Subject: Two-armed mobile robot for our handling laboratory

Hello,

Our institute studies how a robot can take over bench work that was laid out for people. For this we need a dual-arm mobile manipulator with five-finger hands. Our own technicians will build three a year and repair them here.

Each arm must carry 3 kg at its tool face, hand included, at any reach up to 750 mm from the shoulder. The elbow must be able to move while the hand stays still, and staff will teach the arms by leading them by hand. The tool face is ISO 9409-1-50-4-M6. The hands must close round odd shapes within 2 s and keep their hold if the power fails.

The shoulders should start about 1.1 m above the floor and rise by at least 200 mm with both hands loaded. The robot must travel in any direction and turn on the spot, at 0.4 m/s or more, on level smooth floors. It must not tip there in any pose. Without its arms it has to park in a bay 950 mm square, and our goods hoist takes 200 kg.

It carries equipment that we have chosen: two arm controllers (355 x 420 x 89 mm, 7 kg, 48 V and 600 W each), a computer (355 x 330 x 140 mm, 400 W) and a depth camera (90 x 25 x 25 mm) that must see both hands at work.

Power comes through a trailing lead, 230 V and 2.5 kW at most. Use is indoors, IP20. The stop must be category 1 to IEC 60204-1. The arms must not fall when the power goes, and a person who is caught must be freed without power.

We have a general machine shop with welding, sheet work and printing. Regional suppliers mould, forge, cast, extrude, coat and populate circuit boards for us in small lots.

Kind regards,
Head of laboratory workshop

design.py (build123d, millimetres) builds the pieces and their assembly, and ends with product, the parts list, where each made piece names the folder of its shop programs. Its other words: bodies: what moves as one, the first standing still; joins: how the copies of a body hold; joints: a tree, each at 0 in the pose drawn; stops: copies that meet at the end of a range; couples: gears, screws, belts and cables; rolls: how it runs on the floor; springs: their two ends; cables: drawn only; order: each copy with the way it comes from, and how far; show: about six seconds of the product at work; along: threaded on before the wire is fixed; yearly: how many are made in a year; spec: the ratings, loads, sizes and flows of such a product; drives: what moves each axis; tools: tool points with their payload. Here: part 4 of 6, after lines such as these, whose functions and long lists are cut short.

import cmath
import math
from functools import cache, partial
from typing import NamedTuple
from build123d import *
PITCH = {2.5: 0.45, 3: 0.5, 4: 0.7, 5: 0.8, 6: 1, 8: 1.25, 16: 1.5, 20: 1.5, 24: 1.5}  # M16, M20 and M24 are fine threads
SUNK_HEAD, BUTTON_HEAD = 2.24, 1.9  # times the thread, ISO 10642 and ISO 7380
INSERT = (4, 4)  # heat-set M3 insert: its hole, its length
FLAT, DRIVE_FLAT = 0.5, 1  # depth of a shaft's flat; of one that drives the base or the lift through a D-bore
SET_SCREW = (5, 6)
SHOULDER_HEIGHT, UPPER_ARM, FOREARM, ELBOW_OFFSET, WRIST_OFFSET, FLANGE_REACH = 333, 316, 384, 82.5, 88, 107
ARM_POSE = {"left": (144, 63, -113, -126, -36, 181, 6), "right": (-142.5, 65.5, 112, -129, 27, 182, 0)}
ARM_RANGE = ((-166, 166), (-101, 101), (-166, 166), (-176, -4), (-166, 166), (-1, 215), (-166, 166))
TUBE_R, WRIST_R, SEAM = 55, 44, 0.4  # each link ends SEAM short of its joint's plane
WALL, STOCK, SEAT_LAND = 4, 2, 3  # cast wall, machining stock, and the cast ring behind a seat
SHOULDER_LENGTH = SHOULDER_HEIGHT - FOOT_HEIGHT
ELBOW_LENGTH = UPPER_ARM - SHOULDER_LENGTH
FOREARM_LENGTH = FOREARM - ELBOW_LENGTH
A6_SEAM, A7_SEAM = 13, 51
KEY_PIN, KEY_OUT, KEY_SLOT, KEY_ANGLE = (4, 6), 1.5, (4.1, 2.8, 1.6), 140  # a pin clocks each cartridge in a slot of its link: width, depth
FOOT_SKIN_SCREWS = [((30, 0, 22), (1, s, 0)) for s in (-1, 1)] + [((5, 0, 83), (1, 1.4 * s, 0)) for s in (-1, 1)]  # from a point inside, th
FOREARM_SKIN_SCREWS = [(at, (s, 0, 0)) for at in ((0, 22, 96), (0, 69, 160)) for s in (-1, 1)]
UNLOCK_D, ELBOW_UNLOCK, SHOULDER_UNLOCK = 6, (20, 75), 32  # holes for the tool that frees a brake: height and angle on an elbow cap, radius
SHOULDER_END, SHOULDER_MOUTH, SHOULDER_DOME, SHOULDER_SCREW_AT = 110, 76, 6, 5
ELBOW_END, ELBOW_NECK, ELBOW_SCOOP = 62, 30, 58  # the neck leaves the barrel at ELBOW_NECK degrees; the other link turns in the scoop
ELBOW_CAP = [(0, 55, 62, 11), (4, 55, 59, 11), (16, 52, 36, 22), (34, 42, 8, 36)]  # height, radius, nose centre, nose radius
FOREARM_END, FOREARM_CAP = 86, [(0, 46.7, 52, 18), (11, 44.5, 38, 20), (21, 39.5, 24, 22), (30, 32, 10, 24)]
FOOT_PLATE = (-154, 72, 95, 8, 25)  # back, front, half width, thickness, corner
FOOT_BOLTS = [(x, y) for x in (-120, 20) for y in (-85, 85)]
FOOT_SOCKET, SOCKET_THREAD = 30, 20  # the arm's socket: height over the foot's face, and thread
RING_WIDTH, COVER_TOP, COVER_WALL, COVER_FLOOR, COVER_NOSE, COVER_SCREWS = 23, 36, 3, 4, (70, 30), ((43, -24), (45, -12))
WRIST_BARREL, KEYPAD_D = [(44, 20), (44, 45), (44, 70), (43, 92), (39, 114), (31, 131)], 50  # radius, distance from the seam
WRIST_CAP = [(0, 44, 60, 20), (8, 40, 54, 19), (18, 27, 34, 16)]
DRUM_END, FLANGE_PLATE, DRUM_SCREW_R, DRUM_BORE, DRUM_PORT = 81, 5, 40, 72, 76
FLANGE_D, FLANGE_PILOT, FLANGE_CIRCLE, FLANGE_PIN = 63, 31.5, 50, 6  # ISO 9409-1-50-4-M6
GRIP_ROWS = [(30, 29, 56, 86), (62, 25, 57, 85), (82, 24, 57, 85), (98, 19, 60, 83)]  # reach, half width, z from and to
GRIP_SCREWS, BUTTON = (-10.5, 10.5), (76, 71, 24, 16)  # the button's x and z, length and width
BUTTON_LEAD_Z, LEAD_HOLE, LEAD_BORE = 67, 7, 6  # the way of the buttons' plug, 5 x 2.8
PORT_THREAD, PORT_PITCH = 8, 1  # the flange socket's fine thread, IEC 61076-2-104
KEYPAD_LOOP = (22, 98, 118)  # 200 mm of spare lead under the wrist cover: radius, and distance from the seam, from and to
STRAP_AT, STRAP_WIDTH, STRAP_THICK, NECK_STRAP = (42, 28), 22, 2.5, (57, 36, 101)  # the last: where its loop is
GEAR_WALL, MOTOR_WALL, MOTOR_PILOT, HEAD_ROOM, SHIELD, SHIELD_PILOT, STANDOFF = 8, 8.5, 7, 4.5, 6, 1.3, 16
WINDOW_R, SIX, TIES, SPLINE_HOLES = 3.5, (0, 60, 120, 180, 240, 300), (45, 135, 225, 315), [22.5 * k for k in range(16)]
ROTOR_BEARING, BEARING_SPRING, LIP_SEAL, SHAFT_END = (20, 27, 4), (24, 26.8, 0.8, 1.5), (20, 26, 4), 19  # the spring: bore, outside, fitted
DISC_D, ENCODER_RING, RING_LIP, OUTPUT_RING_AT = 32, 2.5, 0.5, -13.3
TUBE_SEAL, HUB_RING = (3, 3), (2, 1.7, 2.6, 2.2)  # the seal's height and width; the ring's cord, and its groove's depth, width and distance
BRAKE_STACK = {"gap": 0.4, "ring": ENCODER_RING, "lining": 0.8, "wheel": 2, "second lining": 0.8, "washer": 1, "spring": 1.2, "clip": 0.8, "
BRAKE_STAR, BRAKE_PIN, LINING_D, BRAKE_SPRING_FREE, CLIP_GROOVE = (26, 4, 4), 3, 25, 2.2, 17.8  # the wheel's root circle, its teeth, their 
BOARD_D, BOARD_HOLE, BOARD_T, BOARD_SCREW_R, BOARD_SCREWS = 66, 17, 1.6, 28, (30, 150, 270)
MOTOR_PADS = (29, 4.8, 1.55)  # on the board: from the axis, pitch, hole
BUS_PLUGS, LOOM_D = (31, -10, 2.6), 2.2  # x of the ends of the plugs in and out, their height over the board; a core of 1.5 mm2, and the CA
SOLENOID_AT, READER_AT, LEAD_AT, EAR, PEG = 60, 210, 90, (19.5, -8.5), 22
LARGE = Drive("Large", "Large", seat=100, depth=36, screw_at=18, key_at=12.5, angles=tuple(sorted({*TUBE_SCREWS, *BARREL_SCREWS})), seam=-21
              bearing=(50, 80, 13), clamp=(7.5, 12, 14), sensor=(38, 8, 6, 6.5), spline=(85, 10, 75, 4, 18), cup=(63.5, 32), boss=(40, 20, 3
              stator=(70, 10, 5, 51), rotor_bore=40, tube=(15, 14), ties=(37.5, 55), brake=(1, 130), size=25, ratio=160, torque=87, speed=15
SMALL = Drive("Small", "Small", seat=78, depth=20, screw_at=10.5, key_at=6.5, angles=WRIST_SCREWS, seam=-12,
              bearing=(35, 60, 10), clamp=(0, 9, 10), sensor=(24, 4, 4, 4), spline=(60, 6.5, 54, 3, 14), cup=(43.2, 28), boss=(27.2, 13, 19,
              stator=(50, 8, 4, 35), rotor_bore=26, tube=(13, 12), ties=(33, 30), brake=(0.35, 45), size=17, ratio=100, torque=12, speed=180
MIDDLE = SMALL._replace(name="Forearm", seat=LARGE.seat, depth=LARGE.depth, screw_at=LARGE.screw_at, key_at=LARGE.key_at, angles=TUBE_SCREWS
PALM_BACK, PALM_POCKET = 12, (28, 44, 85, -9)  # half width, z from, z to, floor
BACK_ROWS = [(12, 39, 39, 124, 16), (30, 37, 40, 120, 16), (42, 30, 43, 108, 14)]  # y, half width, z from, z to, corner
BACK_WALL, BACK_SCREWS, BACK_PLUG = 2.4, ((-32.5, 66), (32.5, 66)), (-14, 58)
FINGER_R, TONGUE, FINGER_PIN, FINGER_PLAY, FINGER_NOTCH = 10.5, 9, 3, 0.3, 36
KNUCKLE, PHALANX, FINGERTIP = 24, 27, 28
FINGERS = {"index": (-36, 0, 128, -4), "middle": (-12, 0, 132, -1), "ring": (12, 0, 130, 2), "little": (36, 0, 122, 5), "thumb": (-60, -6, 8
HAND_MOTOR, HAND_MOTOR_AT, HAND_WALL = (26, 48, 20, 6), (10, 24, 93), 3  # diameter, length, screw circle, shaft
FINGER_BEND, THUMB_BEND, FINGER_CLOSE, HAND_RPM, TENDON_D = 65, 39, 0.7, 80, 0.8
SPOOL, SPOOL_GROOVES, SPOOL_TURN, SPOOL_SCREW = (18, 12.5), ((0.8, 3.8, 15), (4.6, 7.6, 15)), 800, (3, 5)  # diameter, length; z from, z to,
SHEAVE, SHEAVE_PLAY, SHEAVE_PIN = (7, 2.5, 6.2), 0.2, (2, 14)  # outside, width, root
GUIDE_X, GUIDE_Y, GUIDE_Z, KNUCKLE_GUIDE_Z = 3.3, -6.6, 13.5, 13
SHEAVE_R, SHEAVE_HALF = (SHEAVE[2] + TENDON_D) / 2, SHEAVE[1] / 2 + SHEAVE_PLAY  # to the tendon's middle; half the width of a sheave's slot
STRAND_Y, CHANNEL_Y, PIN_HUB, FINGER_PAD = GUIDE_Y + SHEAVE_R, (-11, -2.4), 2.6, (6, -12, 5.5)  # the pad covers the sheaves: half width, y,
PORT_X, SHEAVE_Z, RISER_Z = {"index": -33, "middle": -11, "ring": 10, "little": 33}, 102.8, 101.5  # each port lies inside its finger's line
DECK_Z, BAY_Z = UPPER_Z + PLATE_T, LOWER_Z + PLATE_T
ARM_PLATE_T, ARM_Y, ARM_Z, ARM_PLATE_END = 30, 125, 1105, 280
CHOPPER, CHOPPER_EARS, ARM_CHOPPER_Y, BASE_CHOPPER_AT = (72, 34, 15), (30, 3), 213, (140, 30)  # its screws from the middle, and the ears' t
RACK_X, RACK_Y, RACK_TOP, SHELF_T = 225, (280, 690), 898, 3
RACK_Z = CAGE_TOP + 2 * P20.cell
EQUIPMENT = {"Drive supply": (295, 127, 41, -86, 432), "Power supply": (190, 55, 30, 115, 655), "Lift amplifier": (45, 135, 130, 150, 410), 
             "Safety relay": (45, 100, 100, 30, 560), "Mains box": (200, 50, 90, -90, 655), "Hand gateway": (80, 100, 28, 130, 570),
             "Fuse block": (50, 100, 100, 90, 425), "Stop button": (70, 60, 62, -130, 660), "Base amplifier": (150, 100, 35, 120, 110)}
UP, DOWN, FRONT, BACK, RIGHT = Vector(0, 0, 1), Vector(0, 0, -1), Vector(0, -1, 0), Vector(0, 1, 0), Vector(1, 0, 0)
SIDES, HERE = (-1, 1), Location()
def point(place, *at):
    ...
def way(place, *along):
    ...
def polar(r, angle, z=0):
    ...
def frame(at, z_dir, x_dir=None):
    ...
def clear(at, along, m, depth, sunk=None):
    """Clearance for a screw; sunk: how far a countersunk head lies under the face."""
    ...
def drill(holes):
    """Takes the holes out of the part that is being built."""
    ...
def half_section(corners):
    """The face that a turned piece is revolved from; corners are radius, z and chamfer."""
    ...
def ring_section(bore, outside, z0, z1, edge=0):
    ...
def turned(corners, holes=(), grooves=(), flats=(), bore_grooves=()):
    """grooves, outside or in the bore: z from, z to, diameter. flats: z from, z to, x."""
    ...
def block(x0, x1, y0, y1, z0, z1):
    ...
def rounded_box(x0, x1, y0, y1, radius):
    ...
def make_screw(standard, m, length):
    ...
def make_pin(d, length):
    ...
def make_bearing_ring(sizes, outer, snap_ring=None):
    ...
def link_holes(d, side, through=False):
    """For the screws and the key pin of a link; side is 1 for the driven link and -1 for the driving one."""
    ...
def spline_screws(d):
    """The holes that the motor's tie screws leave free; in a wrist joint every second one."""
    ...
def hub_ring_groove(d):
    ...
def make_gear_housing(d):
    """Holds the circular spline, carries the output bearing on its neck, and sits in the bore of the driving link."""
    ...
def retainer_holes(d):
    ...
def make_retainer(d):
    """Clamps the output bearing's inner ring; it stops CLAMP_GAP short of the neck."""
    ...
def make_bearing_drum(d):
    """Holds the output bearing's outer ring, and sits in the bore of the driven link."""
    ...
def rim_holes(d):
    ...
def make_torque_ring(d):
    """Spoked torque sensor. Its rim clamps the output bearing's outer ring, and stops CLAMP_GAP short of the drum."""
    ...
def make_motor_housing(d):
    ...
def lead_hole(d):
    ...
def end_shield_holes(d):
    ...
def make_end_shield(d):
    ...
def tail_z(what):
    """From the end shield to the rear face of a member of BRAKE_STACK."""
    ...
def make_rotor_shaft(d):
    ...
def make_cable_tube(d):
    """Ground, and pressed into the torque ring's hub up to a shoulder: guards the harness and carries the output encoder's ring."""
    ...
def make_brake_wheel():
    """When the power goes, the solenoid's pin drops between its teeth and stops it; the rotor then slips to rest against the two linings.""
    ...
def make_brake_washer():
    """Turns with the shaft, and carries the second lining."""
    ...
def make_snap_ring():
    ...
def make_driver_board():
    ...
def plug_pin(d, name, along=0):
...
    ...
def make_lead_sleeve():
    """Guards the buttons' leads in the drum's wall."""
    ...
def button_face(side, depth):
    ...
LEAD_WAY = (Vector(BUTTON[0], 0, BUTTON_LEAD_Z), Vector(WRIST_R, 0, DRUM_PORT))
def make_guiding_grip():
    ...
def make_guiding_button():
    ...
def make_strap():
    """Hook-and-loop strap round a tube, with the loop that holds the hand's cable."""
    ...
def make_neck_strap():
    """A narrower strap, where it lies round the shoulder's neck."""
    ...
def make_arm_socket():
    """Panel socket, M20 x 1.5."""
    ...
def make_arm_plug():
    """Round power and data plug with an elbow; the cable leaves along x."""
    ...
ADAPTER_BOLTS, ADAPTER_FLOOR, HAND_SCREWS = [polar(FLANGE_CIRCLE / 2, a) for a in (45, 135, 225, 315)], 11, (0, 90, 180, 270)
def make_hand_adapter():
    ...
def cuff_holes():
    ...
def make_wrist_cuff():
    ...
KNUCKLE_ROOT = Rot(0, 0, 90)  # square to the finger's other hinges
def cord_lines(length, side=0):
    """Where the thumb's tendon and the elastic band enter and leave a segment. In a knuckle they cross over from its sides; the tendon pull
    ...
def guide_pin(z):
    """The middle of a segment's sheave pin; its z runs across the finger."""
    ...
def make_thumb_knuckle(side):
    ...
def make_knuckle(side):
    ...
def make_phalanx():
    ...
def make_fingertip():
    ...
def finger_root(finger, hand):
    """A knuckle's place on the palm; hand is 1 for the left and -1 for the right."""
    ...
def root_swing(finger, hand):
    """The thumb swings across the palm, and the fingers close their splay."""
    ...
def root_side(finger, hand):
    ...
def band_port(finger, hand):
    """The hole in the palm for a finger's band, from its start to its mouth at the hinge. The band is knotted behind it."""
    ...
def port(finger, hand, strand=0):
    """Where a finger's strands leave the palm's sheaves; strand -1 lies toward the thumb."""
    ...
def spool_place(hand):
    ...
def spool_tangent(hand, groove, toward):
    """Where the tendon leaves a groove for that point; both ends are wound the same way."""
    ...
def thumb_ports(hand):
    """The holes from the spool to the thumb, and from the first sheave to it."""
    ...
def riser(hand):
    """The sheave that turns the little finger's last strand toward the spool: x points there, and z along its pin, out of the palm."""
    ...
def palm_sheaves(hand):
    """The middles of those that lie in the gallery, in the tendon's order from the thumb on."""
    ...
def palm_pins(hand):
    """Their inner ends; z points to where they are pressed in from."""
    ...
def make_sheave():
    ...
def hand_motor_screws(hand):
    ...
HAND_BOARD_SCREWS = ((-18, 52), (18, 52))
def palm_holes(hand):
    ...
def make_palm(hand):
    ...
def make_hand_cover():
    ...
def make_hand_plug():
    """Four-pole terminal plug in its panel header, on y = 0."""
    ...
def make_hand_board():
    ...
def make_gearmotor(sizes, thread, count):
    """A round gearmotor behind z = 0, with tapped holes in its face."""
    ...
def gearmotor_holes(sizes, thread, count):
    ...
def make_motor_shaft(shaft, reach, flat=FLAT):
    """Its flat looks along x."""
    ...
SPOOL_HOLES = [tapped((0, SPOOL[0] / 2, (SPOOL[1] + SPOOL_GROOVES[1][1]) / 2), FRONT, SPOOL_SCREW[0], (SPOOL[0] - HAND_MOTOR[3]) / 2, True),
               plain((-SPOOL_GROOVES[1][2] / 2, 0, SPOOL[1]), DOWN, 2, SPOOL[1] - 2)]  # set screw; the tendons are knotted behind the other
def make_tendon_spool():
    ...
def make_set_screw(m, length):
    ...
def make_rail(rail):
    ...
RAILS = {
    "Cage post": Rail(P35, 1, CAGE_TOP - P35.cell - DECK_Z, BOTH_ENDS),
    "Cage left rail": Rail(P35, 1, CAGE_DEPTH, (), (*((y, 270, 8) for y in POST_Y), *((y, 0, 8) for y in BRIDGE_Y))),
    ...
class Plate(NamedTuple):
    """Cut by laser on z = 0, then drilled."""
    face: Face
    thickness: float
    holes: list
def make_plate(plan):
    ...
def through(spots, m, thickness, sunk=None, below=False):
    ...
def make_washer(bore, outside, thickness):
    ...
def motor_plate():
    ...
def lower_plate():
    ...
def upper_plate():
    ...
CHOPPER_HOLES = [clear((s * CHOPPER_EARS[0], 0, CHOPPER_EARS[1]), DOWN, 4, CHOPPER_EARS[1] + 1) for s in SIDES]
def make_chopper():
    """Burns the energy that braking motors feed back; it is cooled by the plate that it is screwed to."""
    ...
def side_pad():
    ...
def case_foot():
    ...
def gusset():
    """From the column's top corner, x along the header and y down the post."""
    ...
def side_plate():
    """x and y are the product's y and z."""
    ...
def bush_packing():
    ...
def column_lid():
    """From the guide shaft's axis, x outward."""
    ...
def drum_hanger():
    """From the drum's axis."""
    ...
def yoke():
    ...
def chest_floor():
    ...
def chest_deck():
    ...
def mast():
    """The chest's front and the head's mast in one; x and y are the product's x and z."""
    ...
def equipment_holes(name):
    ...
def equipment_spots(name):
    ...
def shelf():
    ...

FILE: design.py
def stop_plate():
    width, depth, _, x, y = EQUIPMENT["Stop button"]
    face = rounded_box(x - width / 2 - 20, x + width / 2 + 20, y - depth / 2, y + depth / 2, 4)
    return Plate(face, SHELF_T, [*through([(x + s * (width / 2 + 10), y) for s in SIDES], 4, SHELF_T), *through(equipment_spots("Stop button"), 4, SHELF_T, below=True)])


def equipment_place(name):
    return Pos(*EQUIPMENT[name][3:], {"Stop button": RACK_TOP + SHELF_T, "Base amplifier": BAY_Z}.get(name, RACK_Z + SHELF_T))


def make_equipment(name):
    """A boxed unit with vents, and its terminals on top at the front; the stop button has its mushroom there."""
    width, depth, height = EQUIPMENT[name][:3]
    with BuildPart() as unit:
        extrude(rounded_box(-width / 2, width / 2, -depth / 2, depth / 2, 2), height, dir=UP)
        add(block(4 - width / 2, width / 2 - 4, 2 - depth / 2, 14 - depth / 2, height, height + 10))
        if name == "Stop button":
            revolve(half_section([(0, height), (11, height), (11, height + 18), (18, height + 20), (18, height + 32, 5), (0, height + 32)]), Axis.Z)
        else:
            with Locations((0, 10, height)), GridLocations(8, 1, int(width / 10), 1):
                Box(3, depth - 36, 2, mode=Mode.SUBTRACT)
        drill(equipment_holes(name))
    return unit.part

# ================================================================ what goes where, and in which order
PIECES, MAKERS, PLACES, BODIES = {}, {}, {}, {"frame": []}
JOINS, JOINTS, COUPLES, DRIVES, STOPS, CABLES, TOOLS = [], [], [], [], [], [], []
ALUMINIUM, STRONG_ALUMINIUM, CAST, STAINLESS, NYLON = "aluminium 6061-T6", "aluminium 7075-T6", "aluminium A356", "stainless steel 303", "PA12"
WHITE, GREY, BLACK = "#f2f2f0 paint", "#45474f plastic", "black plastic"
CORES = ((-1, "red rubber"), (1, "black rubber"))


def made(name, maker, material, finish, **more):
    PIECES[name], MAKERS[name] = {"folder": name.lower().replace(" ", "_").replace("-", "_"), "material": material, "finish": finish, **more}, maker
    return name


def bought(name, maker, sold_as, material, finish, grams=None, holes=(), **more):
    threads = [{"male": False, "d": h.tap, "pitch": h.pitch, "from": list(h.at), "to": list(h.at + h.along * h.tap_depth)} for h in holes if h.tap]
    PIECES[name], MAKERS[name] = {"bought": sold_as, "material": material, "finish": finish, **({"grams": grams} if grams else {}), **({"threads": threads} if threads else {}), **more}, maker
    return name


def stud(m, start, end, fine=None):
    return [{"male": True, "d": m, "pitch": fine or PITCH[m], "from": [0, 0, start], "to": [0, 0, end]}]


def screw(standard, m, length, grade=None):
    """Stainless; of class 12.9 where it clamps a gear or a bearing, and 10.9 where it holds a link."""
    name = f"{dict(ISO4762='Cap', ISO7380='Button', ISO10642='Countersunk')[standard]} screw M{m}x{length}{f' class {grade}' if grade else ''}, thread lock"
    PIECES[name] = {"bought": f"{standard} M{m}x{length}", "finish": {12.9: "blackened steel", 10.9: "zinc steel", None: "stainless steel"}[grade]}
    MAKERS[name] = partial(make_screw, standard, m, length)
    return name


cap, button, sunk = partial(screw, "ISO4762"), partial(screw, "ISO7380"), partial(screw, "ISO10642")


def put_set_screw(stage, place, hole, body, size=SET_SCREW, deeper=0):
    """Its tip stands at the end of the tapped hole, or deeper on a flat."""
    name = f"Set screw M{size[0]}x{size[1]}, thread lock"
    PIECES[name], MAKERS[name] = {"bought": "ISO4026 M{}x{}".format(*size)}, partial(make_set_screw, *size)
    return stage.put(name, place * frame(hole.at + hole.along * (hole.tap_depth + deeper - size[1]), -hole.along), UP, 14, body)


def dowel(d, length):
    name = f"Pin {d}x{length}"
    PIECES[name], MAKERS[name] = {"bought": f"ISO2338 {d}x{length}"}, partial(make_pin, d, length)
    return name


def copy_of(piece, place, body):
    PLACES.setdefault(piece, []).append(place)
    name = f"{piece}-{len(PLACES[piece])}"
    BODIES.setdefault(body, []).append(name)
    return name


def copies(piece):
    shape = MAKERS[piece]()
    return [place * shape for place in PLACES[piece]]


class Stage:
    """Steps of assembly; one with a name is built aside as a group."""

    def __init__(self, name=None, body="frame"):
        self.name, self.body, self.steps = name, body, []

    def step(self, names, way_in, travel):
        self.steps.append({"put": names, **({"from": list(way_in.normalized()), "travel": travel} if self.steps else {})})

    def put(self, piece, place, source=UP, travel=40, body=None):
        """source: the side that it comes from, in the piece's own frame."""
        name = copy_of(piece, place, body or self.body)
        self.step([name], way(place, source), travel)
        return name

    def put_unit(self, parts, place, source=UP, travel=40):
        names = [copy_of(piece, place, body) for piece, body in parts]
        self.step(names, way(place, source), travel)
        return names

    def screws(self, piece, holes, place=Location(), body=None, travel=None):
        ways = {}
        for hole in (h.seen_from(place) for h in holes):
            head = hole.at + hole.along * (hole.sink and (hole.sink - SUNK_HEAD * MAKERS[piece].args[1]) / 2)
            ways.setdefault(tuple(round(-v, 5) for v in hole.along), []).append(copy_of(piece, frame(head, -hole.along), body or self.body))
        for source, names in ways.items():
            self.step(names, Vector(source), travel or MAKERS[piece].args[2] + 3)
        return [name for names in ways.values() for name in names]

    def put_with_inserts(self, piece, place, holes, source=UP, travel=40, body=None):
        unit = Stage(None, body or self.body)
        name = unit.put(piece, place)
        unit.name = f"{name} with inserts"
        join("press", name, *(unit.put("Threaded insert", place * frame(h.at, -h.along), UP, 8) for h in holes))
        self.take(unit, way(place, source), travel)
        return name

    def take(self, group, source, travel):
        self.steps.append({"group": group.name, "steps": group.steps})
        self.step(["@" + group.name], Vector(source), travel)

    def wind(self, piece, place, body=None):
        name = copy_of(piece, place, body or self.body)
        self.steps.append({"put": [name], "in_place": "wound"})
        return name


def join(kind, piece, *others):
    JOINS.extend([piece, other, kind] for other in others)


def hinge(name, on, moves, place, axis=UP, **more):
    JOINTS.append({"name": name, "type": "hinge", "on": on, "moves": moves, "at": list(place.position), "axis": list(way(place, axis)), **more})


def cable(d, stations, finish="black rubber"):
    """stations: body, frame, a point in that frame, and the way there unless the cable just flows through."""
    points, course = [point(place, at) for _, place, at, *_ in stations], []
    for k, (body, place, _, *along) in enumerate(stations):
        runs = [(b - a).normalized() for a, b in zip(points[max(k - 1, 0):k + 1], points[max(k, 1):k + 2])]
        heading = way(place, *along) if along else runs[0] + runs[-1]
        course.append([body, list(points[k]), list(heading.normalized())])
    CABLES.append({"d": d, "finish": finish, "through": course})


def on(body, place, *stations):
    """Stations on one body: each a point, or a point and a way."""
    return [(body, place, *(s if len(tuple(s)) == 2 else [s])) for s in stations]


def backward(stations):
    return [(body, place, at, *(-Vector(along) for along in rest)) for body, place, at, *rest in stations[::-1]]


# ---------------------------------------------------------------- the cartridges' pieces
for d in (LARGE, MIDDLE, SMALL):
    made(f"{d.name} gear housing", partial(make_gear_housing, d), ALUMINIUM, "aluminium")
    made(f"{d.name} bearing drum", partial(make_bearing_drum, d), STRONG_ALUMINIUM, "aluminium")
for d, (gear_grams, roller_grams, motor_grams, motor_torque) in ((LARGE, ((210, 84, 130), (157, 113), (193, 72), 0.75)), (SMALL, ((70, 30, 48), (75, 55), (83, 33), 0.25))):
    for name, maker, material, finish in (("retainer", make_retainer, STRONG_ALUMINIUM, "aluminium"), ("torque ring", make_torque_ring, STRONG_ALUMINIUM, "aluminium"),
                                          ("motor housing", make_motor_housing, ALUMINIUM, "aluminium"), ("end shield", make_end_shield, ALUMINIUM, "aluminium"),
                                          ("rotor shaft", make_rotor_shaft, STAINLESS, "stainless steel"), ("cable tube", make_cable_tube, "stainless steel 304", "stainless steel")):
        made(f"{d.works} {name}", partial(maker, d), material, finish)
    gear = f"strain wave reducer, high-torque cup component set {d.size}, {d.ratio} to 1, 16 holes, boss bored {d.boss[1]}, wave generator bored {SHAFT_END} with a flat and a seal's seat"
    for (name, maker), grams in zip((("circular spline", make_circular_spline), ("flexspline", make_flexspline), ("wave generator", make_wave_generator)), gear_grams):
        bought(f"{d.works} {name}", partial(maker, d), gear, "alloy steel", "bright steel", grams)
    for name, outer, grams in zip(("outer", "inner"), (True, False), roller_grams):
        bought(f"{d.works} output bearing {name} ring", partial(make_bearing_ring, d.bearing, outer), "crossed roller bearing {} x {} x {}, sealed".format(*d.bearing), "bearing steel", "ground steel", grams)
    motor = f"frameless torque motor {d.stator[0]} x {d.stator[1]}, bore {d.rotor_bore}, {motor_torque} N m, 48 V"
    bought(f"{d.works} stator", partial(make_stator, d), motor, "laminated steel and copper", "copper", motor_grams[0])
    bought(f"{d.works} rotor", partial(make_rotor, d), motor, "steel ring with neodymium magnets", "nickel", motor_grams[1])
    bought(f"{d.works} output encoder ring", partial(make_output_encoder_ring, d), f"magnetic encoder ring {DISC_D}, bore {d.tube[0]}, absolute 18 bit", "steel", "blackened steel", 9)
    bought(f"{d.works} tube seal", partial(make_lip_seal, *tube_seal(d)[:3]), "shaft seal {} x {} x {}".format(*tube_seal(d)), "rubber NBR", "black rubber", 1)
    PIECES[f"{d.works} hub O-ring"] = {"bought": f"ORING {d.sensor[0]}x{HUB_RING[0]}", "material": "rubber NBR", "finish": "black rubber"}
    MAKERS[f"{d.works} hub O-ring"] = partial(make_o_ring, d.sensor[0], HUB_RING[0])
    bought(f"{d.works} strain gauge film", partial(make_gauge_board, d), "strain gauge bridge with amplifier on polyimide film", "polyimide", "#c8782a plastic", 2)
    bought(f"{d.works} brake spring", partial(make_washer, SHAFT_END + 0.4, LINING_D - 0.5, BRAKE_STACK["spring"]),
           f"nested wave spring washer for a {SHAFT_END} shaft, free {BRAKE_SPRING_FREE}, {d.brake[1]} N at {BRAKE_STACK['spring']}: the brake slips at {d.brake[0]} N m", "spring steel", "blackened steel", 1)
for name, outer, grams in (("outer", True, 3.5), ("inner", False, 2.5)):
    bought(f"Rotor bearing {name} ring", partial(make_bearing_ring, ROTOR_BEARING, outer), "ball bearing 6704-2RS, 20 x 27 x 4", "bearing steel", "ground steel", grams)
bought("Shaft seal", partial(make_lip_seal, *LIP_SEAL), "shaft seal 20 x 26 x 4", "rubber NBR", "black rubber", 1)
bought("Motor encoder ring", make_motor_encoder_ring, f"magnetic encoder ring {DISC_D} on a steel hub, bore {SHAFT_END} with a flat, absolute 16 bit", "steel", "blackened steel", 8)
bought("Rotor wave spring", partial(make_washer, *BEARING_SPRING[:3]), "wave spring washer {0} x {1}, free {3}, 20 N at {2}".format(*BEARING_SPRING), "spring steel", "blackened steel", 0.2)
bought("Brake lining", partial(make_washer, SHAFT_END + 0.2, LINING_D, BRAKE_STACK["lining"]), f"friction washer {SHAFT_END} x {LINING_D} x {BRAKE_STACK['lining']}", "phenolic friction material", "#5a4632 plastic", 0.4)
bought("Brake circlip", make_snap_ring, f"external circlip without lugs for a {SHAFT_END} shaft, {BRAKE_STACK['clip']} thick", "spring steel", "blackened steel", 1, flexible=True)
bought("Encoder reader", partial(make_shield_unit, False), "two-track magnetic encoder reader, 3.3 V", "PBT", BLACK, 3)
bought("Brake solenoid", partial(make_shield_unit, True), "spring-applied pin brake solenoid 48 V, 2 W, stroke 3, holds 1.2 N m", "steel", "zinc steel", 13)
bought("Brake solenoid with release", partial(make_shield_unit, True, True), "spring-applied pin brake solenoid 48 V, 2 W, stroke 3, holds 1.2 N m, with hand release", "steel", "zinc steel", 14)
bought("Board standoff", make_standoff, f"hexagon standoff M3 x {STANDOFF}, stud 4", "brass", "brass", 3,
       threads=[*stud(3, 0, 4), {"male": False, "d": 3, "pitch": 0.5, "from": [0, 0, -STANDOFF], "to": [0, 0, -3]}])
made("Brake wheel", make_brake_wheel, "stainless steel 304", "stainless steel")
made("Brake washer", make_brake_washer, "stainless spring steel 301", "stainless steel")
made("Driver board", make_driver_board, "FR4", "green plastic")

def cartridge(name, d, fixed, turning, stator_body, output_body):
    """Builds one joint aside. fixed and turning are the seam's frames on the two links, z toward the output."""
    F, T, rotor_body, w = fixed * Pos(0, 0, -d.seam), turning * Pos(0, 0, -d.seam), f"{name} rotor", d.works
    rings = lambda piece, outer, inner: [(f"{piece} outer ring", outer), (f"{piece} inner ring", inner)]

    rotor = Stage(f"{name} rotor", rotor_body)
    shaft = rotor.put(f"{w} rotor shaft", F)
    magnets = rotor.put(f"{w} rotor", F, UP, 45)
    bearings = [rotor.put_unit(rings("Rotor bearing", stator_body, rotor_body), F * Pos(0, 0, z), side, 25) for z, side in ((d.wall_z, UP), (d.shield_z - ROTOR_BEARING[2], DOWN))]
    motor = Stage(f"{name} motor", stator_body)
    case = motor.put(f"{w} motor housing", F)
    seal = motor.put("Shaft seal", F * Pos(0, 0, d.wall_z + ROTOR_BEARING[2]), UP, 10)
    stator = motor.put(f"{w} stator", F, DOWN, 30)
    motor.take(rotor, way(F, DOWN), 50)
    wave = motor.put(f"{w} wave generator", F, UP, 15, rotor_body)
    join("press", wave, motor.put(f"{w} tube seal", F * Pos(0, 0, tube_seal(d)[3]), UP, 8, rotor_body))
    sensor = Stage(f"{name} sensor", output_body)
    ring = sensor.put(f"{w} torque ring", T)
    tube = sensor.put(f"{w} cable tube", T, DOWN, 35)
    film = sensor.put(f"{w} strain gauge film", T, UP, 25)
    drum, unit = Stage(f"{name} drum", output_body), Stage(f"{name} cartridge", stator_body)
    for stage, piece, place, side in ((drum, "bearing drum", T, 1), (unit, "gear housing", F, -1)):
        key = link_holes(d, side)[-1]
        join("press", stage.put(f"{d.name} {piece}", place), stage.put(dowel(*KEY_PIN), place * frame(key.at + key.along * key.depth, -key.along), UP, 8))
    drum.put_unit(rings(f"{w} output bearing", output_body, stator_body), F * Pos(0, 0, -d.bearing[2]), UP, 35)

    unit.put(f"{w} hub O-ring", F * Pos(0, 0, sum(hub_ring_groove(d)[:2]) / 2), UP, 25)
    unit.take(drum, way(F, UP), 20)
    unit.put(f"{w} retainer", F)
    unit.screws(cap(3, d.clamp[2], 12.9), retainer_holes(d), F)
    unit.take(sensor, way(F, UP), 125)
    unit.screws(cap(3, d.clamp[2], 12.9), rim_holes(d), T, output_body)
    flexspline = unit.put(f"{w} flexspline", T, DOWN, 90, output_body)
    unit.screws(cap(d.boss[3], d.boss[6], 12.9), boss_holes(d), T, output_body, 50)
    unit.put(f"{w} circular spline", F, DOWN, 70)
    unit.screws(cap(*d.spline[3:], 12.9), spline_screws(d), F, travel=30)
    unit.take(motor, way(F, DOWN), 70)
    unit.put("Rotor wave spring", F * Pos(0, 0, d.shield_z - ROTOR_BEARING[2] - BEARING_SPRING[2]), DOWN, 25)
    unit.put(f"{w} end shield", F, DOWN, 25)
    unit.screws(cap(3, d.ties[1], 12.9), end_shield_holes(d)[:len(TIES)], F)
    brake = {"ring": "Motor encoder ring", "lining": "Brake lining", "wheel": "Brake wheel", "second lining": "Brake lining", "washer": "Brake washer",
             "spring": f"{w} brake spring", "clip": "Brake circlip"}
    tail = {what: unit.put(piece, F * Pos(0, 0, d.rear_z + tail_z(what)), DOWN, 15, f"{name} brake" if what == "wheel" else rotor_body) for what, piece in brake.items()}
    output_ring = unit.put(f"{w} output encoder ring", T * Pos(0, 0, d.rear_z + OUTPUT_RING_AT), DOWN, 15, output_body)
    units = [F * Pos(0, 0, d.rear_z) * Rot(0, 0, a) for a in (SOLENOID_AT, READER_AT)]
    for piece, place in zip(("Brake solenoid with release" if d is LARGE else "Brake solenoid", "Encoder reader"), units):
        unit.put(piece, place, DOWN, 15)
        unit.screws(cap(3, 6), [clear((*EAR, -2), UP, 3, 2)], place, travel=15)
    unit.step([copy_of("Board standoff", F * Pos(polar(BOARD_SCREW_R, a, d.rear_z)), stator_body) for a in BOARD_SCREWS], way(F, DOWN), 15)
    unit.put("Driver board", F * Pos(0, 0, d.board_z) * Rot(180, 0, 0), UP, 15)
    unit.screws(cap(3, 6), [clear(polar(BOARD_SCREW_R, a, d.board_z - BOARD_T), UP, 3, 2) for a in BOARD_SCREWS], F)

    join("glue", shaft, magnets, wave, tail["ring"])  # retaining compound; the flats carry the torque
    join("glue", tail["ring"], tail["lining"])
    join("glue", tail["washer"], tail["second lining"])
    join("glue", case, stator, bearings[0][0])  # the front bearing slides in, is bonded, and locates the rotor
    join("glue", ring, film)
    join("press", shaft, bearings[0][1], bearings[1][1])
    join("press", case, seal)
    join("press", ring, tube)  # with retaining compound
    join("glue", tube, output_ring)
    hinge(f"{name} rotor", stator_body, rotor_body, F * Pos(0, 0, d.stack_z))
    hinge(f"{name} brake", rotor_body, f"{name} brake", F * Pos(0, 0, d.rear_z + tail_z("wheel")), holds_by=[tail["lining"], tail["wheel"]])
    COUPLES.append({"follows": f"{name} rotor", "drive": name, "ratio": -d.ratio, "between": [wave, flexspline], "unit": True})
    DRIVES.append({"joint": name, "by": [stator, magnets], "rated": d.torque, "peak": round(1.4 * d.torque), "speed": d.speed, "brake": True})
    lead = lead_hole(d)
    cable(3, [(stator_body, F, (lead.X, lead.Y, d.shield_z + 0.5), DOWN), (stator_body, F, (lead.X, lead.Y, d.rear_z), DOWN), (stator_body, F, polar(MOTOR_PADS[0], LEAD_AT, d.board_z), DOWN)], "red rubber")
    round_edge = [((BOARD_D / 2 + 3, -3, -STANDOFF - z), DOWN) for z in (0, 4)]
    under_board = [polar(BOARD_D / 2 + 1, a, d.rear_z - 11) for a in (30, 10, -10)]
    cable(1.2, [*on(stator_body, units[0], ((30, -5, -11), FRONT)), *on(stator_body, F, *under_board), *on(stator_body, F * Pos(0, 0, d.rear_z) * Rot(0, 0, -30), *round_edge),
                (stator_body, F, plug_pin(d, "brake"), UP)])
    cable(1.2, [*on(stator_body, units[1], ((26, -3, -10), RIGHT), *round_edge), (stator_body, F, plug_pin(d, "encoders"), UP)])
    return unit, F, T


# ---------------------------------------------------------------- the arms' and hands' pieces
for name, maker, material, finish in (("Arm foot", make_arm_foot, CAST, WHITE), ("Shoulder link", make_shoulder_link, CAST, WHITE), ("Elbow link", make_elbow_link, CAST, WHITE),
                                      ("Forearm", make_forearm, CAST, WHITE), ("Wrist bracket", make_wrist_bracket, CAST, "polished aluminium"),
                                      ("Shoulder cap", partial(make_shoulder_cap, True), NYLON, WHITE), ("Plain shoulder cap", partial(make_shoulder_cap, False), NYLON, WHITE),
                                      ("Elbow cap", partial(make_elbow_cap, True), NYLON, GREY), ("Plain elbow cap", partial(make_elbow_cap, False), NYLON, GREY), ("Forearm cap", make_forearm_cap, NYLON, GREY),
                                      ("Elbow cap insert", partial(make_cap_insert, ELBOW_CAP), NYLON, WHITE), ("Forearm cap insert", partial(make_cap_insert, FOREARM_CAP), NYLON, WHITE),
                                      ("Wrist cover", make_wrist_cover, NYLON, WHITE), ("Wrist cap", make_wrist_cap, NYLON, GREY), ("Wrist cap insert", make_wrist_insert, NYLON, WHITE),
                                      ("Flange drum", make_flange_drum, ALUMINIUM, "aluminium"), ("Tool flange", make_tool_flange, ALUMINIUM, "aluminium"), ("Guiding grip", make_guiding_grip, NYLON, WHITE),
                                      ("Hand adapter", make_hand_adapter, ALUMINIUM, "aluminium"), ("Wrist cuff", make_wrist_cuff, NYLON, "#6f93c0 plastic"),
                                      ("Left palm", partial(make_palm, 1), NYLON, BLACK), ("Right palm", partial(make_palm, -1), NYLON, BLACK), ("Hand cover", make_hand_cover, NYLON, "#1478e6 plastic"),
                                      ("Left-pull knuckle", partial(make_knuckle, -1), NYLON, BLACK), ("Right-pull knuckle", partial(make_knuckle, 1), NYLON, BLACK),
                                      ("Left thumb knuckle", partial(make_thumb_knuckle, -1), NYLON, BLACK), ("Right thumb knuckle", partial(make_thumb_knuckle, 1), NYLON, BLACK),
                                      ("Finger phalanx", make_phalanx, NYLON, BLACK), ("Fingertip", make_fingertip, NYLON, BLACK),
                                      ("Tendon spool", make_tendon_spool, ALUMINIUM, "aluminium")):
    made(name, maker, material, finish)
PIECES["Threaded insert"], MAKERS["Threaded insert"] = {"bought": f"INSERT M3x{INSERT[1]}"}, partial(turned, ring_section(3, INSERT[0], -INSERT[1], 0))
bought("Blanking plug", make_blanking_plug, f"blanking plug for a {UNLOCK_D} mm hole", "silicone rubber", "#f2f2f0 plastic", 0.1)
bought("Wrist keypad", make_keypad, "membrane keypad with status light, 50 round, lead 250 long", "PC", GREY, 18)
bought("Guiding button", make_guiding_button, "sealed push button pad 24 x 16", "PC", GREY, 2)
bought("Lead sleeve", make_lead_sleeve, f"rubber sleeve grommet for a {LEAD_HOLE} mm hole, bore {LEAD_BORE}", "rubber EPDM", "black rubber", 0.1)
bought("Flange socket", make_flange_socket, "M8 x 1 panel socket with dust cap and leads with crimped contacts, 4 poles, 60 V 3 A", "brass", BLACK, 9, threads=stud(PORT_THREAD, 0, -8, PORT_PITCH))
for name, maker, width in (("Cable strap", make_strap, STRAP_WIDTH), ("Neck strap", make_neck_strap, STRAP_WIDTH - 8)):
    bought(name, maker, f"hook-and-loop strap {width} wide with cable loop", "webbing", "black fabric", 9)
bought("Arm socket", make_arm_socket, "round power and data panel socket M23, rear thread M20 x 1.5, 60 V 20 A", "brass", "nickel", 45, threads=stud(SOCKET_THREAD, 0, -10))
bought("Brake chopper", make_chopper, "brake chopper for a 48 V bus with its resistor, on at 51 V, 4.7 ohm, 550 W peak, 30 W on a heat sink", "aluminium", "black anodised aluminium", 70)
bought("Arm plug", make_arm_plug, "round power and data plug M23 with elbow, 60 V 20 A", "brass", "nickel", 165)
bought("Knurled finger pin", partial(make_pin, FINGER_PIN, 20), "knurled hinge pin 3 x 20", "stainless steel", "stainless steel", 1.1)
bought("Sheave pin", partial(make_pin, *SHEAVE_PIN), "ground pin {} x {}, knurled for 2 mm at one end".format(*SHEAVE_PIN), "stainless steel", "stainless steel", 0.35)
bought("Tendon sheave", make_sheave, "miniature ball bearing with a cord groove, 2 x 7 x 2.5, shielded, 380 N, static 130 N", "bearing steel", "ground steel", 0.5)
bought("Hand plug", make_hand_plug, "terminal plug with panel header, 4 poles, 24 V 8 A", "PA6", "green plastic", 6)
bought("Hand motor driver", make_hand_board, "DC motor driver module 24 V 3 A with RS-485 and brake output", "FR4", "green plastic", 12)
HAND_GEARMOTOR = f"planetary gear motor {HAND_MOTOR[0]} mm, 24 V 15 W, {HAND_RPM} rpm, 1 N m, with encoder and spring-applied brake that holds 2 N m"
bought("Hand motor", partial(make_gearmotor, HAND_MOTOR, 2.5, 2), HAND_GEARMOTOR, "steel", "steel", 150, gearmotor_holes(HAND_MOTOR, 2.5, 2))
bought("Hand motor shaft", partial(make_motor_shaft, HAND_MOTOR[3], HAND_WALL + 3 + SPOOL[1]), HAND_GEARMOTOR, "steel", "bright steel", 8)


def build_hand(stage, side, H, body):
    """H: the flange's frame with y to the back of the hand."""
    hand, (x, y, z) = 1 if side == "left" else -1, HAND_MOTOR_AT
    drive, spool_body, M = f"{side} hand", f"{side} spool", H * Pos(x * hand, y, z)
    unit = Stage(f"{side} hand", body)
    palm = unit.put_with_inserts(f"{side.title()} palm", H, palm_holes(hand)[len(FINGERS):])
    for place, pin in zip((*palm_sheaves(hand), riser(hand)), palm_pins(hand)):
        sheave, (u, v, _) = copy_of("Tendon sheave", H * place, body), place.position
        inward = [RIGHT * (math.copysign(PALM_POCKET[0] - 4, u) - u)] * (abs(u) > PALM_POCKET[0] - 4)
        moves = [*inward, DOWN * 30, BACK * 40] if abs(v - STRAND_Y) < 0.01 else [way(place, RIGHT) * 25]
        unit.steps.append({"put": [sheave], "path": [list(way(H, move)) for move in moves]})
        join("press", palm, unit.put("Sheave pin", H * pin, UP, 26))
    unit.put("Hand motor driver", H * Pos(0, PALM_POCKET[3], 0), (0, 1, 0), 50)
    unit.screws(cap(3, 6), [clear((u, PALM_POCKET[3] + 1.6, v), (0, -1, 0), 3, 2) for u, v in HAND_BOARD_SCREWS], H, travel=35)
    motor = [copy_of("Hand motor", M, body), copy_of("Hand motor shaft", M * Rot(0, 0, 90), spool_body)]
    unit.step(motor, way(M, BACK), 30)
    unit.screws(cap(2.5, 8), hand_motor_screws(hand), H)
    reel = H * spool_place(hand)
    unit.put("Tendon spool", reel, UP, 15, spool_body)
    put_set_screw(unit, reel, SPOOL_HOLES[0], spool_body, SPOOL_SCREW, FLAT - 2 * PITCH[SPOOL_SCREW[0]])
    hinge(drive, body, spool_body, M, UP * hand, range=[0, SPOOL_TURN])
    DRIVES.append({"joint": drive, "by": motor, "rated": 1, "peak": 2, "speed": 6 * HAND_RPM, "brake": True})

    def on_spool(groove, toward):
        leaves = spool_tangent(hand, groove, toward)
        return [(spool_body, H, leaves, toward - leaves)]

    def through_palm(a, b, ahead):
        return on(body, H, (a + (b - a) * 0.15, b - a), (a + (b - a) * 0.85, b - a), (b + ahead, ahead))

    def across_knuckle(name, place, a, b):
        return on(name, place, (a + DOWN, UP), *((a + (b - a) * share, b - a) for share in (0.15, 0.85)), (b + UP, UP))

    course, sheaves = on_spool(0, thumb_ports(hand)[0][1]), [place.position for place in palm_sheaves(hand)]
    for lane, finger in enumerate(("thumb", *PORT_X)):
        thumb, pull = finger == "thumb", root_side(finger, hand)
        knuckle = (f"{side.title()} thumb knuckle", KNUCKLE, None) if thumb else (f"{'Left' if pull < 0 else 'Right'}-pull knuckle", KNUCKLE, KNUCKLE_GUIDE_Z)
        pieces = [knuckle, *[("Finger phalanx", PHALANX, GUIDE_Z)] * (1 if thumb else 2), ("Fingertip", FINGERTIP - 1, GUIDE_Z)]
        root = place = H * finger_root(finger, hand)
        digit, before, before_body = Stage(f"{side} {finger} finger"), None, body
        ahead = way(finger_root(finger, hand), UP)
        band = through_palm(*band_port(finger, hand), ahead)
        strands = {s: through_palm(*hole, ahead) if thumb else on(body, H, (port(finger, hand, s), UP)) for s, hole in zip(SIDES, thumb_ports(hand))}
        for k, (piece, length, guide) in enumerate(pieces):
            name, last, link = f"{side} {finger} {k}", k == len(pieces) - 1, Stage(f"{side} {finger} segment {k}", f"{side} {finger} {k}")
            segment = link.put(piece, place) if guide else digit.put(piece, place, UP, 25, name)
            if guide:
                for u in (0,) if last else (-GUIDE_X, GUIDE_X):
                    link.put("Tendon sheave", place * Pos(u, 0) * guide_pin(guide), way(guide_pin(guide).inverse(), DOWN if last else UP), 26)
                join("press", segment, link.put("Sheave pin", place * guide_pin(guide) * Pos(0, 0, -SHEAVE_PIN[1] / 2), UP, 18))
                digit.take(link, way(place, UP), 25)
            axis = place * KNUCKLE_ROOT if k == 0 else place
            swing = root_swing(finger, hand) if k == 0 else THUMB_BEND if thumb else FINGER_BEND
            if k:
                join("press", before, digit.put("Knurled finger pin", axis * Pos(-10, 0, 0) * Rot(0, 90, 0), DOWN, 24, before_body))
            hinge(name, before_body, name, axis, (1, 0, 0), range=sorted([0, swing]))
            COUPLES.append({"follows": name, "drive": drive, "ratio": swing / SPOOL_TURN, "cable": True})
            tendon_line, (a, b) = cord_lines(length, pull * (k == 0))
            band += on(name, place, (a, UP), (b, UP)) if k else across_knuckle(name, place, a, b)
            for s, strand in strands.items():
                strand += [] if last else on(name, place, ((s * hand * GUIDE_X, STRAND_Y, guide), UP)) if guide else across_knuckle(name, place, *tendon_line)
            before, before_body, tip, place = segment, name, place * Pos(0, GUIDE_Y, GUIDE_Z), place * Pos(0, 0, length)
        unit.take(digit, way(root, UP), 30)
        join("press", palm, unit.put("Knurled finger pin", root * KNUCKLE_ROOT * Pos(-10, 0, 0) * Rot(0, 90, 0), UP if thumb else DOWN, 24))
        course += [*strands[-1], *on(name, tip, (BACK * SHEAVE_R, UP), (UP * SHEAVE_R, FRONT), (FRONT * SHEAVE_R, DOWN)), *backward(strands[1])]
        if not thumb and finger != "little":
            course += on(body, H, *((at + DOWN * SHEAVE_R, RIGHT * hand) for at in sheaves[2 * lane - 1:2 * lane + 1]))
        cable(1.6, band)  # elastic: it reopens the finger
    under = riser(hand).position + DOWN * SHEAVE_R
    cable(TENDON_D, [*course, *on(body, H, (under, way(riser(hand), RIGHT))), *backward(on_spool(1, under))], "white rubber")  # braided UHMWPE, 900 N
    back = Stage(f"{side} hand cover", body)
    join("glue", back.put("Hand cover", H), back.put("Hand plug", H * Pos(BACK_PLUG[0], BACK_ROWS[-1][0], BACK_PLUG[1]), (0, 1, 0), 10))
    unit.take(back, way(H, 0, 1, 0), 40)
    unit.screws(cap(3, 10), [clear((u, PALM_BACK + 4, v), (0, -1, 0), 3, 4) for u, v in BACK_SCREWS], H, travel=35)
    unit.put("Wrist cuff", H, DOWN, 25)
    for s, finish in CORES:
        cable(1.8, on(body, H, ((BACK_PLUG[0], 38, BACK_PLUG[1] + 2 * s), FRONT), ((-16, -2, 67 + 2 * s), FRONT)), finish)
        cable(1.8, on(body, H, ((x * hand, y - HAND_MOTOR[0] / 2 + 0.6, 61 + 2 * s), FRONT), ((x * hand * 0.5, -6, 66 + 2 * s), FRONT)), finish)
        cable(1.2, on(body, H, ((BACK_PLUG[0] + 4, 38, BACK_PLUG[1] + 2 * s), FRONT), ((-16, -2, 75 + 2 * s), FRONT)), "blue rubber")  # RS-485
        cable(1.2, on(body, H, ((x * hand + s, y - HAND_MOTOR[0] / 2 + 0.6, 55), FRONT), ((x * hand + s, PALM_POCKET[3] + 1.6, 57), FRONT)), finish)  # the motor's brake
    cable(2, on(body, H, ((x * hand, y - HAND_MOTOR[0] / 2 + 0.6, 50), FRONT), ((0, -5.5, 62), FRONT)), "grey rubber")  # the motor's encoder
    stage.take(unit, way(H, UP), 25)
    stage.screws(sunk(4, 16), cuff_holes(), H, body)


def arm_frames(side):
    """The foot's frame and those of the seven axes,"""
    s = 1 if side == "left" else -1
    links = [((0, 0, SHOULDER_HEIGHT), 0), ((0, 0, 0), -90), ((0, -UPPER_ARM, 0), 90), ((ELBOW_OFFSET, 0, 0), 90), ((-ELBOW_OFFSET, FOREARM, 0), -90), ((0, 0, 0), 90), ((WRIST_OFFSET, 0, 0), 90)]
    frames = [frame((s * ARM_PLATE_T / 2, ARM_Y, ARM_Z), (s, 0, 0), (0, -1, 0))]
    for (at, twist), angle in zip(links, ARM_POSE[side]):
        frames.append(frames[-1] * Pos(*at) * Rot(twist, 0, 0) * Rot(0, 0, angle))
    return frames


def link_places(A):
    return [A[0], A[1] * Pos(0, 0, -SHOULDER_LENGTH) * Rot(0, 0, 180), A[2] * frame((0, -SHOULDER_LENGTH, 0), (0, 1, 0), (-1, 0, 0)), A[3] * Pos(0, 0, -ELBOW_LENGTH),
            A[4] * frame((-ELBOW_OFFSET, ELBOW_LENGTH, 0), (0, -1, 0), (1, 0, 0)), A[5] * Pos(0, 0, -FOREARM_LENGTH), A[6], A[7]]


def put_chopper(stage, place):
    """Gives the stations of its two leads."""
    stage.put("Brake chopper", place, UP, 20)
    stage.screws(cap(4, 8), CHOPPER_HOLES, place)
    return {s: on(stage.body, place, ((6 * s, 0, CHOPPER[2]), UP)) for s in SIDES}

def build_arm(stage, side):
    A = arm_frames(side)
    L, body = link_places(A), ["carriage", *(f"{side} link {k}" for k in range(1, 8))]
    links = ["Arm foot", "Shoulder link", "Shoulder link", "Elbow link", "Elbow link", "Forearm", "Wrist bracket", "Flange drum"]
    seats = [(LARGE, FOOT_SEATS[0], SHOULDER_SEATS[0]), (LARGE, SHOULDER_SEATS[1], SHOULDER_SEATS[1]), (LARGE, SHOULDER_SEATS[0], ELBOW_SEATS[0]), (LARGE, ELBOW_SEATS[1], ELBOW_SEATS[1]),
             (MIDDLE, ELBOW_SEATS[0], FOREARM_SEATS[0]), (SMALL, FOREARM_SEATS[1], BRACKET_SEATS[0]), (SMALL, BRACKET_SEATS[1], DRUM_SEAT)]
    stage.body = "carriage"
    chopper = put_chopper(stage, L[0] * Pos(ARM_Y - ARM_CHOPPER_Y, 0) * Rot(0, 0, 90))
    link = [stage.put(links[0], L[0], UP, 30)]
    stage.screws(cap(8, 20), [clear((x, y, FOOT_PLATE[3]), DOWN, 8, 8) for x, y in FOOT_BOLTS], L[0])
    plug = L[0] * FOOT_SOCKET_FACE * Rot(0, 0, 180 if side == "left" else 0)
    join("press", stage.put("Arm socket", plug, UP, 15), stage.put("Arm plug", plug, UP, 15))
    for s, finish in CORES:
        cable(LOOM_D, [*chopper[s], *on("carriage", L[0], (-104, 6 * s, 33), (Vector(10, 6 * s, 0) + FOOT_SOCKET_FACE.position, -RIGHT))], finish)
    drives = []
    for k, (d, near, far) in enumerate(seats, 1):
        name, ends, (low, high), angle = f"{side} A{k}", [L[k - 1] * near.end, L[k] * far.end], ARM_RANGE[k - 1], ARM_POSE[side][k - 1]
        inside, outside = (1, 0) if d is MIDDLE else (0, 1)  # the fifth cartridge lies in the forearm and looks back
        unit, F, T = cartridge(name, d, ends[inside] * Rot(180, 0, 0), ends[outside], body[k - 1 + inside], body[k - 1 + outside])
        drives.append((d, F, T, body[k - 1 + inside], body[k - 1 + outside]))
        stage.take(unit, way(ends[1], UP), 100)
        stage.screws(sunk(4, 10, 10.9), seat_screws(near), L[k - 1], body[k - 1])
        link.append(stage.put(links[k], L[k], way(far.end, UP), 95 if d is MIDDLE else 45, body[k]))
        stage.screws(sunk(4, 10, 10.9), seat_screws(far), L[k], body[k])
        hinge(name, body[k - 1], body[k], Location(Plane(ends[1].position, z_dir=way(A[k], UP))), range=[low - angle, high - angle])

    for k, casting, rays in ((0, foot_casting(), FOOT_SKIN_SCREWS), (5, forearm_casting(), FOREARM_SKIN_SCREWS)):
        stage.screws(sunk(3, 6), casting.holes[-len(rays):], L[k], body[k])
    unused = shoulder_casting().holes[-1]
    join("press", link[1], stage.put("Blanking plug", L[1] * frame(unused.at, -unused.along), UP, 8, body[1]))
    for k, piece in ((1, "Shoulder cap"), (2, "Plain shoulder cap")):
        stage.put_with_inserts(piece, L[k] * SHOULDER_BARREL_END * Pos(0, 0, SHOULDER_END), cap_lug_holes(SHOULDER_MOUTH / 2, SHOULDER_SCREW_AT), UP, 20, body[k])
        stage.screws(sunk(3, 12), SHOULDER_CAP_SCREWS, L[k], body[k])
    for k, piece in ((3, "Elbow cap"), (4, "Plain elbow cap")):
        place = L[k] * ELBOW_BARREL_END * Pos(0, 0, ELBOW_END)
        shell = stage.put_with_inserts(piece, place, cap_lug_holes(TUBE_R - WALL - 0.2), UP, 35, body[k])
        stage.screws(sunk(3, 10), cap_screws(ELBOW_SEATS[2].end, TUBE_R), L[k], body[k])
        join("glue", shell, stage.put("Elbow cap insert", place * Pos(0, 0, ELBOW_CAP[-1][0]), UP, 10, body[k]))

    # While flange and cover are off, the leads of socket and buttons go up the cable tube and into the open A7 board; the socket's contacts get their housing there.
    stage.body = body[7]
    join("press", link[7], stage.put("Lead sleeve", L[7] * frame(polar(DRUM_BORE / 2, 0, DRUM_PORT), RIGHT), UP, 12))
    stage.put("Flange socket", L[7] * frame(polar(WRIST_R, 180, DRUM_PORT), -RIGHT), UP, 15)
    grip = stage.put("Guiding grip", L[7], (1, 0, 0), 20)
    stage.screws(cap(4, 16), [clear(polar(WRIST_R + 9, a, DRUM_PORT), -polar(1, a), 4, 9) for a in GRIP_SCREWS], L[7], travel=65)
    join("glue", grip, *(stage.put("Guiding button", L[7] * button_face(s, -2), UP, 10) for s in (-1, 1)))
    flange = stage.put("Tool flange", L[7], UP, 10)
    stage.screws(sunk(3, 10), tool_flange_holes()[:len(SIX)], L[7])

    # The keypad is plugged in with the cover held beside the board, and its lead coils up as the cover goes on.
    stage.body, cover = body[6], Stage(f"{side} wrist cover", body[6])
    join("glue", cover.put("Wrist cover", L[6]), cover.put("Wrist keypad", L[6] * A7_RING_END * Pos(0, 0, WRIST_BARREL[-1][1]), UP, 12))
    stage.take(cover, UP, 0)
    stage.steps[-1] = {"put": stage.steps[-1]["put"], "path": [list(way(L[6], 0, 72, 0)), list(way(L[6], 0, 0, 70))]}
    stage.screws(cap(3, 10), [clear((x, y, RING_WIDTH - A6_SEAM + COVER_FLOOR), DOWN, 3, COVER_FLOOR) for x, y in COVER_SCREWS], L[6], travel=40)
    # The harness, plugged at A7 and led out through the cover before that slid on, now goes down A6's tube to its board; then both caps close.
    place = L[5] * FOREARM_CAP_END
    shell = stage.put("Forearm cap", place, UP, 55, body[5])
    stage.screws(sunk(3, 6), forearm_cap_holes(), place, body[5])
    join("glue", shell, stage.put("Forearm cap insert", place * Pos(0, 0, FOREARM_CAP[-1][0]), UP, 10, body[5]))
    shell = stage.put_with_inserts("Wrist cap", L[6] * Pos(0, 0, COVER_TOP), cap_lug_holes(WRIST_R - COVER_WALL), UP, 25)
    stage.screws(sunk(3, 8), wrist_cover_holes(), L[6])
    join("glue", shell, stage.put("Wrist cap insert", L[6] * Pos(0, 0, COVER_TOP + WRIST_CAP[-1][0]), UP, 10))

    stage.body = body[7]
    face = L[7] * Pos(0, 0, FLANGE_REACH)
    join("press", flange, stage.put(dowel(FLANGE_PIN, 10), face * Pos(FLANGE_CIRCLE / 2, 0, -5), UP, 12))
    stage.put("Hand adapter", face, UP, 12)
    stage.screws(cap(6, 20), [clear(at + UP * ADAPTER_FLOOR, DOWN, 6, 11) for at in ADAPTER_BOLTS], face, travel=45)
    build_hand(stage, side, face * Rot(0, 0, 0 if side == "left" else 180), body[7])
    TOOLS.append({"on": flange, "at": list(face.position), "payload_kg": 2.2})  # 3 kg at the flange, less the hand that is drawn
    straps = [L[k] * Rot(0, 0, turn) * Pos(0, 0, z) for k, turn, z in zip((2, 4), (-45, 180 if side == "left" else 140), STRAP_AT)]
    for k, place in zip((2, 4), straps):
        on_neck = k == 2 and side == "left"
        join("tie", link[k], stage.wind("Neck strap" if on_neck else "Cable strap", L[k] if on_neck else place, body[k]))
    arm_harness(body, L, drives, plug)
    return plug, hand_cable(1 if side == "left" else -1, body, L, straps, face * Rot(0, 0, 0 if side == "left" else 180))


def arm_harness(body, L, drives, plug):
    """48 V, its return and the CAN pair run from board to board. Their plugs, 10.2 x 5.2 at most, pass the cable tubes.
    Loops in the foot and under the second shoulder cap let the A1 and A3 cartridges be plugged outside their links."""
    def socket(k, lane):
        d, F, _, stator, _ = drives[k]
        z = d.board_z - BOARD_T - BUS_PLUGS[2]
        return on(stator, F, *([((BUS_PLUGS[0], lane, z), -RIGHT)] if lane else [((BUS_PLUGS[0], 0, z - 4.5), -RIGHT), (plug_pin(d, "CAN in"), UP)]))

    def tube(k, lane, plug="CAN out"):
        d, F, T, stator, output = drives[k]
        z = d.board_z - BOARD_T - BUS_PLUGS[2]
        start = [((BUS_PLUGS[1], lane, z), RIGHT), ((-2, lane, z + 8), UP)] if lane else [(plug_pin(d, plug), DOWN), (plug_pin(d, plug) + DOWN * 3, DOWN), ((-2, 0, z), UP)]
        return [*on(stator, F, *start), *on(output, T, ((-2, lane, d.front + 3), UP))]

    def thin_lead(k, x, y, plug, along):
        """From the front of a cable tube to a pin of a small plug."""
        d, F, T, stator, output = drives[k]
        pin = plug_pin(d, plug, along)
        return [*on(output, T, ((x, y, d.front), DOWN)), *on(stator, F, ((x, y, pin.Z - 5), DOWN), (pin + DOWN * 5, UP), (pin, UP))]

    shoulder, elbow = [(0, 4, 78), (0, 27, 108), (0, 55, 132), (0, 78, 146)], [(3, 4, 74), (20, 28, 93), (34, 47, 96)]
    for side, finish in (*CORES, (0, "grey rubber")):
        lane = 1.1 * LOOM_D * side
        run = lambda k, across, *spots, end=HERE: on(body[k], L[k] * end * Pos(across * lane), *spots)
        foot = run(0, UP, (-95, 12, 26), (-60, 42, 22), (-25, 15, 20), (-50, -30, 22), (-80, -8, 32), (-40, 8, 34), (25, 0, 32))
        barrel = run(2, UP, (-12, 0, 54), (-24, 18, 66), (-2, 32, 72), (12, 8, 76), (-6, -22, 72), (16, -26, 62), (36, -8, 56), end=SHOULDER_BARREL_END)
        for stations in ([*on(body[0], plug, ((0, lane, -10), DOWN)), *foot, *run(0, FRONT, (44, 0, 42)), *socket(0, lane)],
                         [*tube(0, lane), *run(1, RIGHT, *shoulder), *socket(1, lane)],
                         [*tube(1, lane), *barrel, *run(2, RIGHT, *shoulder[2:0:-1]), *run(2, UP, (24, 22, 99), (41, 12, 90)), *socket(2, lane)],
                         [*tube(2, lane), *run(3, UP, *elbow), *run(3, FRONT, (46.5, 0, 56), ((44, 0, 72), UP), end=ELBOW_BARREL_END), *socket(3, lane)],
                         [*tube(3, lane), *run(4, BACK, (15, 0, 48), (38, 0, 50), end=ELBOW_BARREL_END), *run(4, UP, *elbow[::-1]), *backward(tube(4, lane))],
                         [*backward(socket(4, lane)), *run(5, UP, (41, 10, 82), (30, 28, 92)), *run(5, RIGHT, (0, 45, 108), (0, 62, 126), (0, 69, 160), (0, 69, 203), (0, 76, 218), ((0, 88, 221), BACK)),
                          *socket(5, lane)],
                         [*tube(5, lane), *run(6, BACK, (12, 0, 34)), *run(6, UP, (44, 12, 24), (56, 33, 16), (66, 55, 20), (51, 41, 4)), *socket(6, lane)]):
            cable(LOOM_D, stations, finish)
    cable(2, [*tube(6, 0, "tool")[:-1], *on(body[7], L[7], ((0, 0, DRUM_PORT - 6), UP), ((-8, 0, DRUM_PORT + 1), -RIGHT), ((8 - WRIST_R, 0, DRUM_PORT), -RIGHT))])
    cover, pin, (r, low, high) = L[6] * A7_RING_END, plug_pin(SMALL, "keypad"), KEYPAD_LOOP
    start = math.degrees(math.atan2(-pin.Y, pin.X))
    loop = [polar(r, start + 45 * k, low + (high - low) * (k - 1) / 10) for k in range(1, 12)]
    cable(2, [*on(body[6], drives[6][1], (pin, DOWN)), *on(body[6], cover, *loop, ((0, 0, WRIST_BARREL[-1][1] - 6), UP))])
    junction, mouth = LEAD_WAY
    inward = mouth - junction
    for core, finish in CORES:
        for s in SIDES:
            start, lane = junction + UP * 0.55 * core, Vector(0, s, core) * 0.55
            cable(0.8, [*on(body[7], L[7], (start + BACK * s * (GRIP_ROWS[2][1] - 2), FRONT * s), (start + BACK * 5 * s, FRONT * s), (junction + inward * 0.15 + lane, inward),
                            (junction + inward * 0.88 + lane, inward), (mouth - RIGHT * 2 + lane, -RIGHT), (mouth - RIGHT * 30 + lane, -RIGHT)), *thin_lead(6, 1.5, s + core / 2, "buttons", s + core / 2)], finish)
    for core, finish in (*CORES, (0, "white rubber")):
        for k, (d, _, T, _, output) in enumerate(drives):
            cable(0.8, [*on(output, T, ((d.sensor[0] / 2, core, d.front + 0.4), UP)), *thin_lead(k, d.tube[1] / 2 - 1.5, core, "gauges", core)], finish)


def hand_cable(s, body, L, straps, H):
    """The stations of the hand's cable, outside the arm."""
    loops = [on(body[k], place, *(((TUBE_R + 6, 0, z), DOWN) for z in (STRAP_WIDTH + 4, -4))) for k, place in zip((2, 4), straps)]
    x, y, z = NECK_STRAP
    if s > 0:
        loops[0] = on(body[2], L[2], ((x, y, z + STRAP_WIDTH), DOWN), ((x, y, z - 4), DOWN), (50, 44, 50))
        shoulder, upper, lower = ((-70, 85, 120), (-10, 122, 135), (42, 108, 148), (56, 62, 140)), ((-52, -48, 5), (-68, 20, 60), (-40, 82, 130)), ((-75, -55, 145), (-70, -10, 95))
        forearm, wrist = (-105, -20, 115), ((55, 78, -20), (42, 72, 64), (12, 68, 76))
    else:
        shoulder, upper, lower = ((-25, -164, 170), (47, -172, 147), (117, -119, 115), (89, -62, 98)), ((-46, 50, 17), (-50, 30, 115), (0, 8, 195)), ((-10, 20, 195), (-55, 42, 115))
        forearm, wrist = (-128, -10, 86), ((-87, 43, -128), (-100, 60, -9), (-55, 72, 55), (-22, 72, 62))
    return [*on(body[0], HERE, (s * 130, 260, 1070), (225, 245, 1110) if s > 0 else (-245, 250, 1172)), *on(body[2], L[2], *shoulder), *loops[0],
            *on(body[3], L[3], *upper), *on(body[4], L[4], *lower), *loops[1],
            *on(body[5], L[5], forearm), *on(body[7], H, *wrist, ((BACK_PLUG[0], BACK_ROWS[-1][0] + 9, BACK_PLUG[1]), FRONT))]


# ---------------------------------------------------------------- the frame's pieces
SPRINGS, SHAFTS = [], []
PROFILE, PLATE = "aluminium 6063-T6", "aluminium 5052-H32"
for name, rail in RAILS.items():
    made(name, partial(make_rail, rail), PROFILE, "aluminium")
PLATES = {"Lower plate": (lower_plate, PLATE, "polished aluminium"), "Upper plate": (upper_plate, PLATE, "polished aluminium"), "Motor plate": (motor_plate, ALUMINIUM, "aluminium"),
          "Side pad": (side_pad, "foam", "black foam"), "Case foot": (case_foot, "acetal (POM)", "white plastic"), "Gusset": (gusset, "stainless steel 304", "#77736e steel"),
          "Side plate": (side_plate, ALUMINIUM, "aluminium"), "Bush packing": (bush_packing, ALUMINIUM, "aluminium"), "Drum hanger": (drum_hanger, ALUMINIUM, "aluminium"),
          "Yoke": (yoke, ALUMINIUM, "aluminium"), "Chest floor": (chest_floor, ALUMINIUM, "aluminium"), "Chest deck": (chest_deck, ALUMINIUM, "aluminium"),
          "Mast": (mast, ALUMINIUM, "aluminium"), "Shelf": (shelf, PLATE, "aluminium"),
          "Column lid": (column_lid, "stainless steel 304", "stainless steel"), "Stop plate": (stop_plate, PLATE, "aluminium")}
for name, (plan, material, finish) in PLATES.items():
    made(name, partial(make_plate, plan), material, finish)
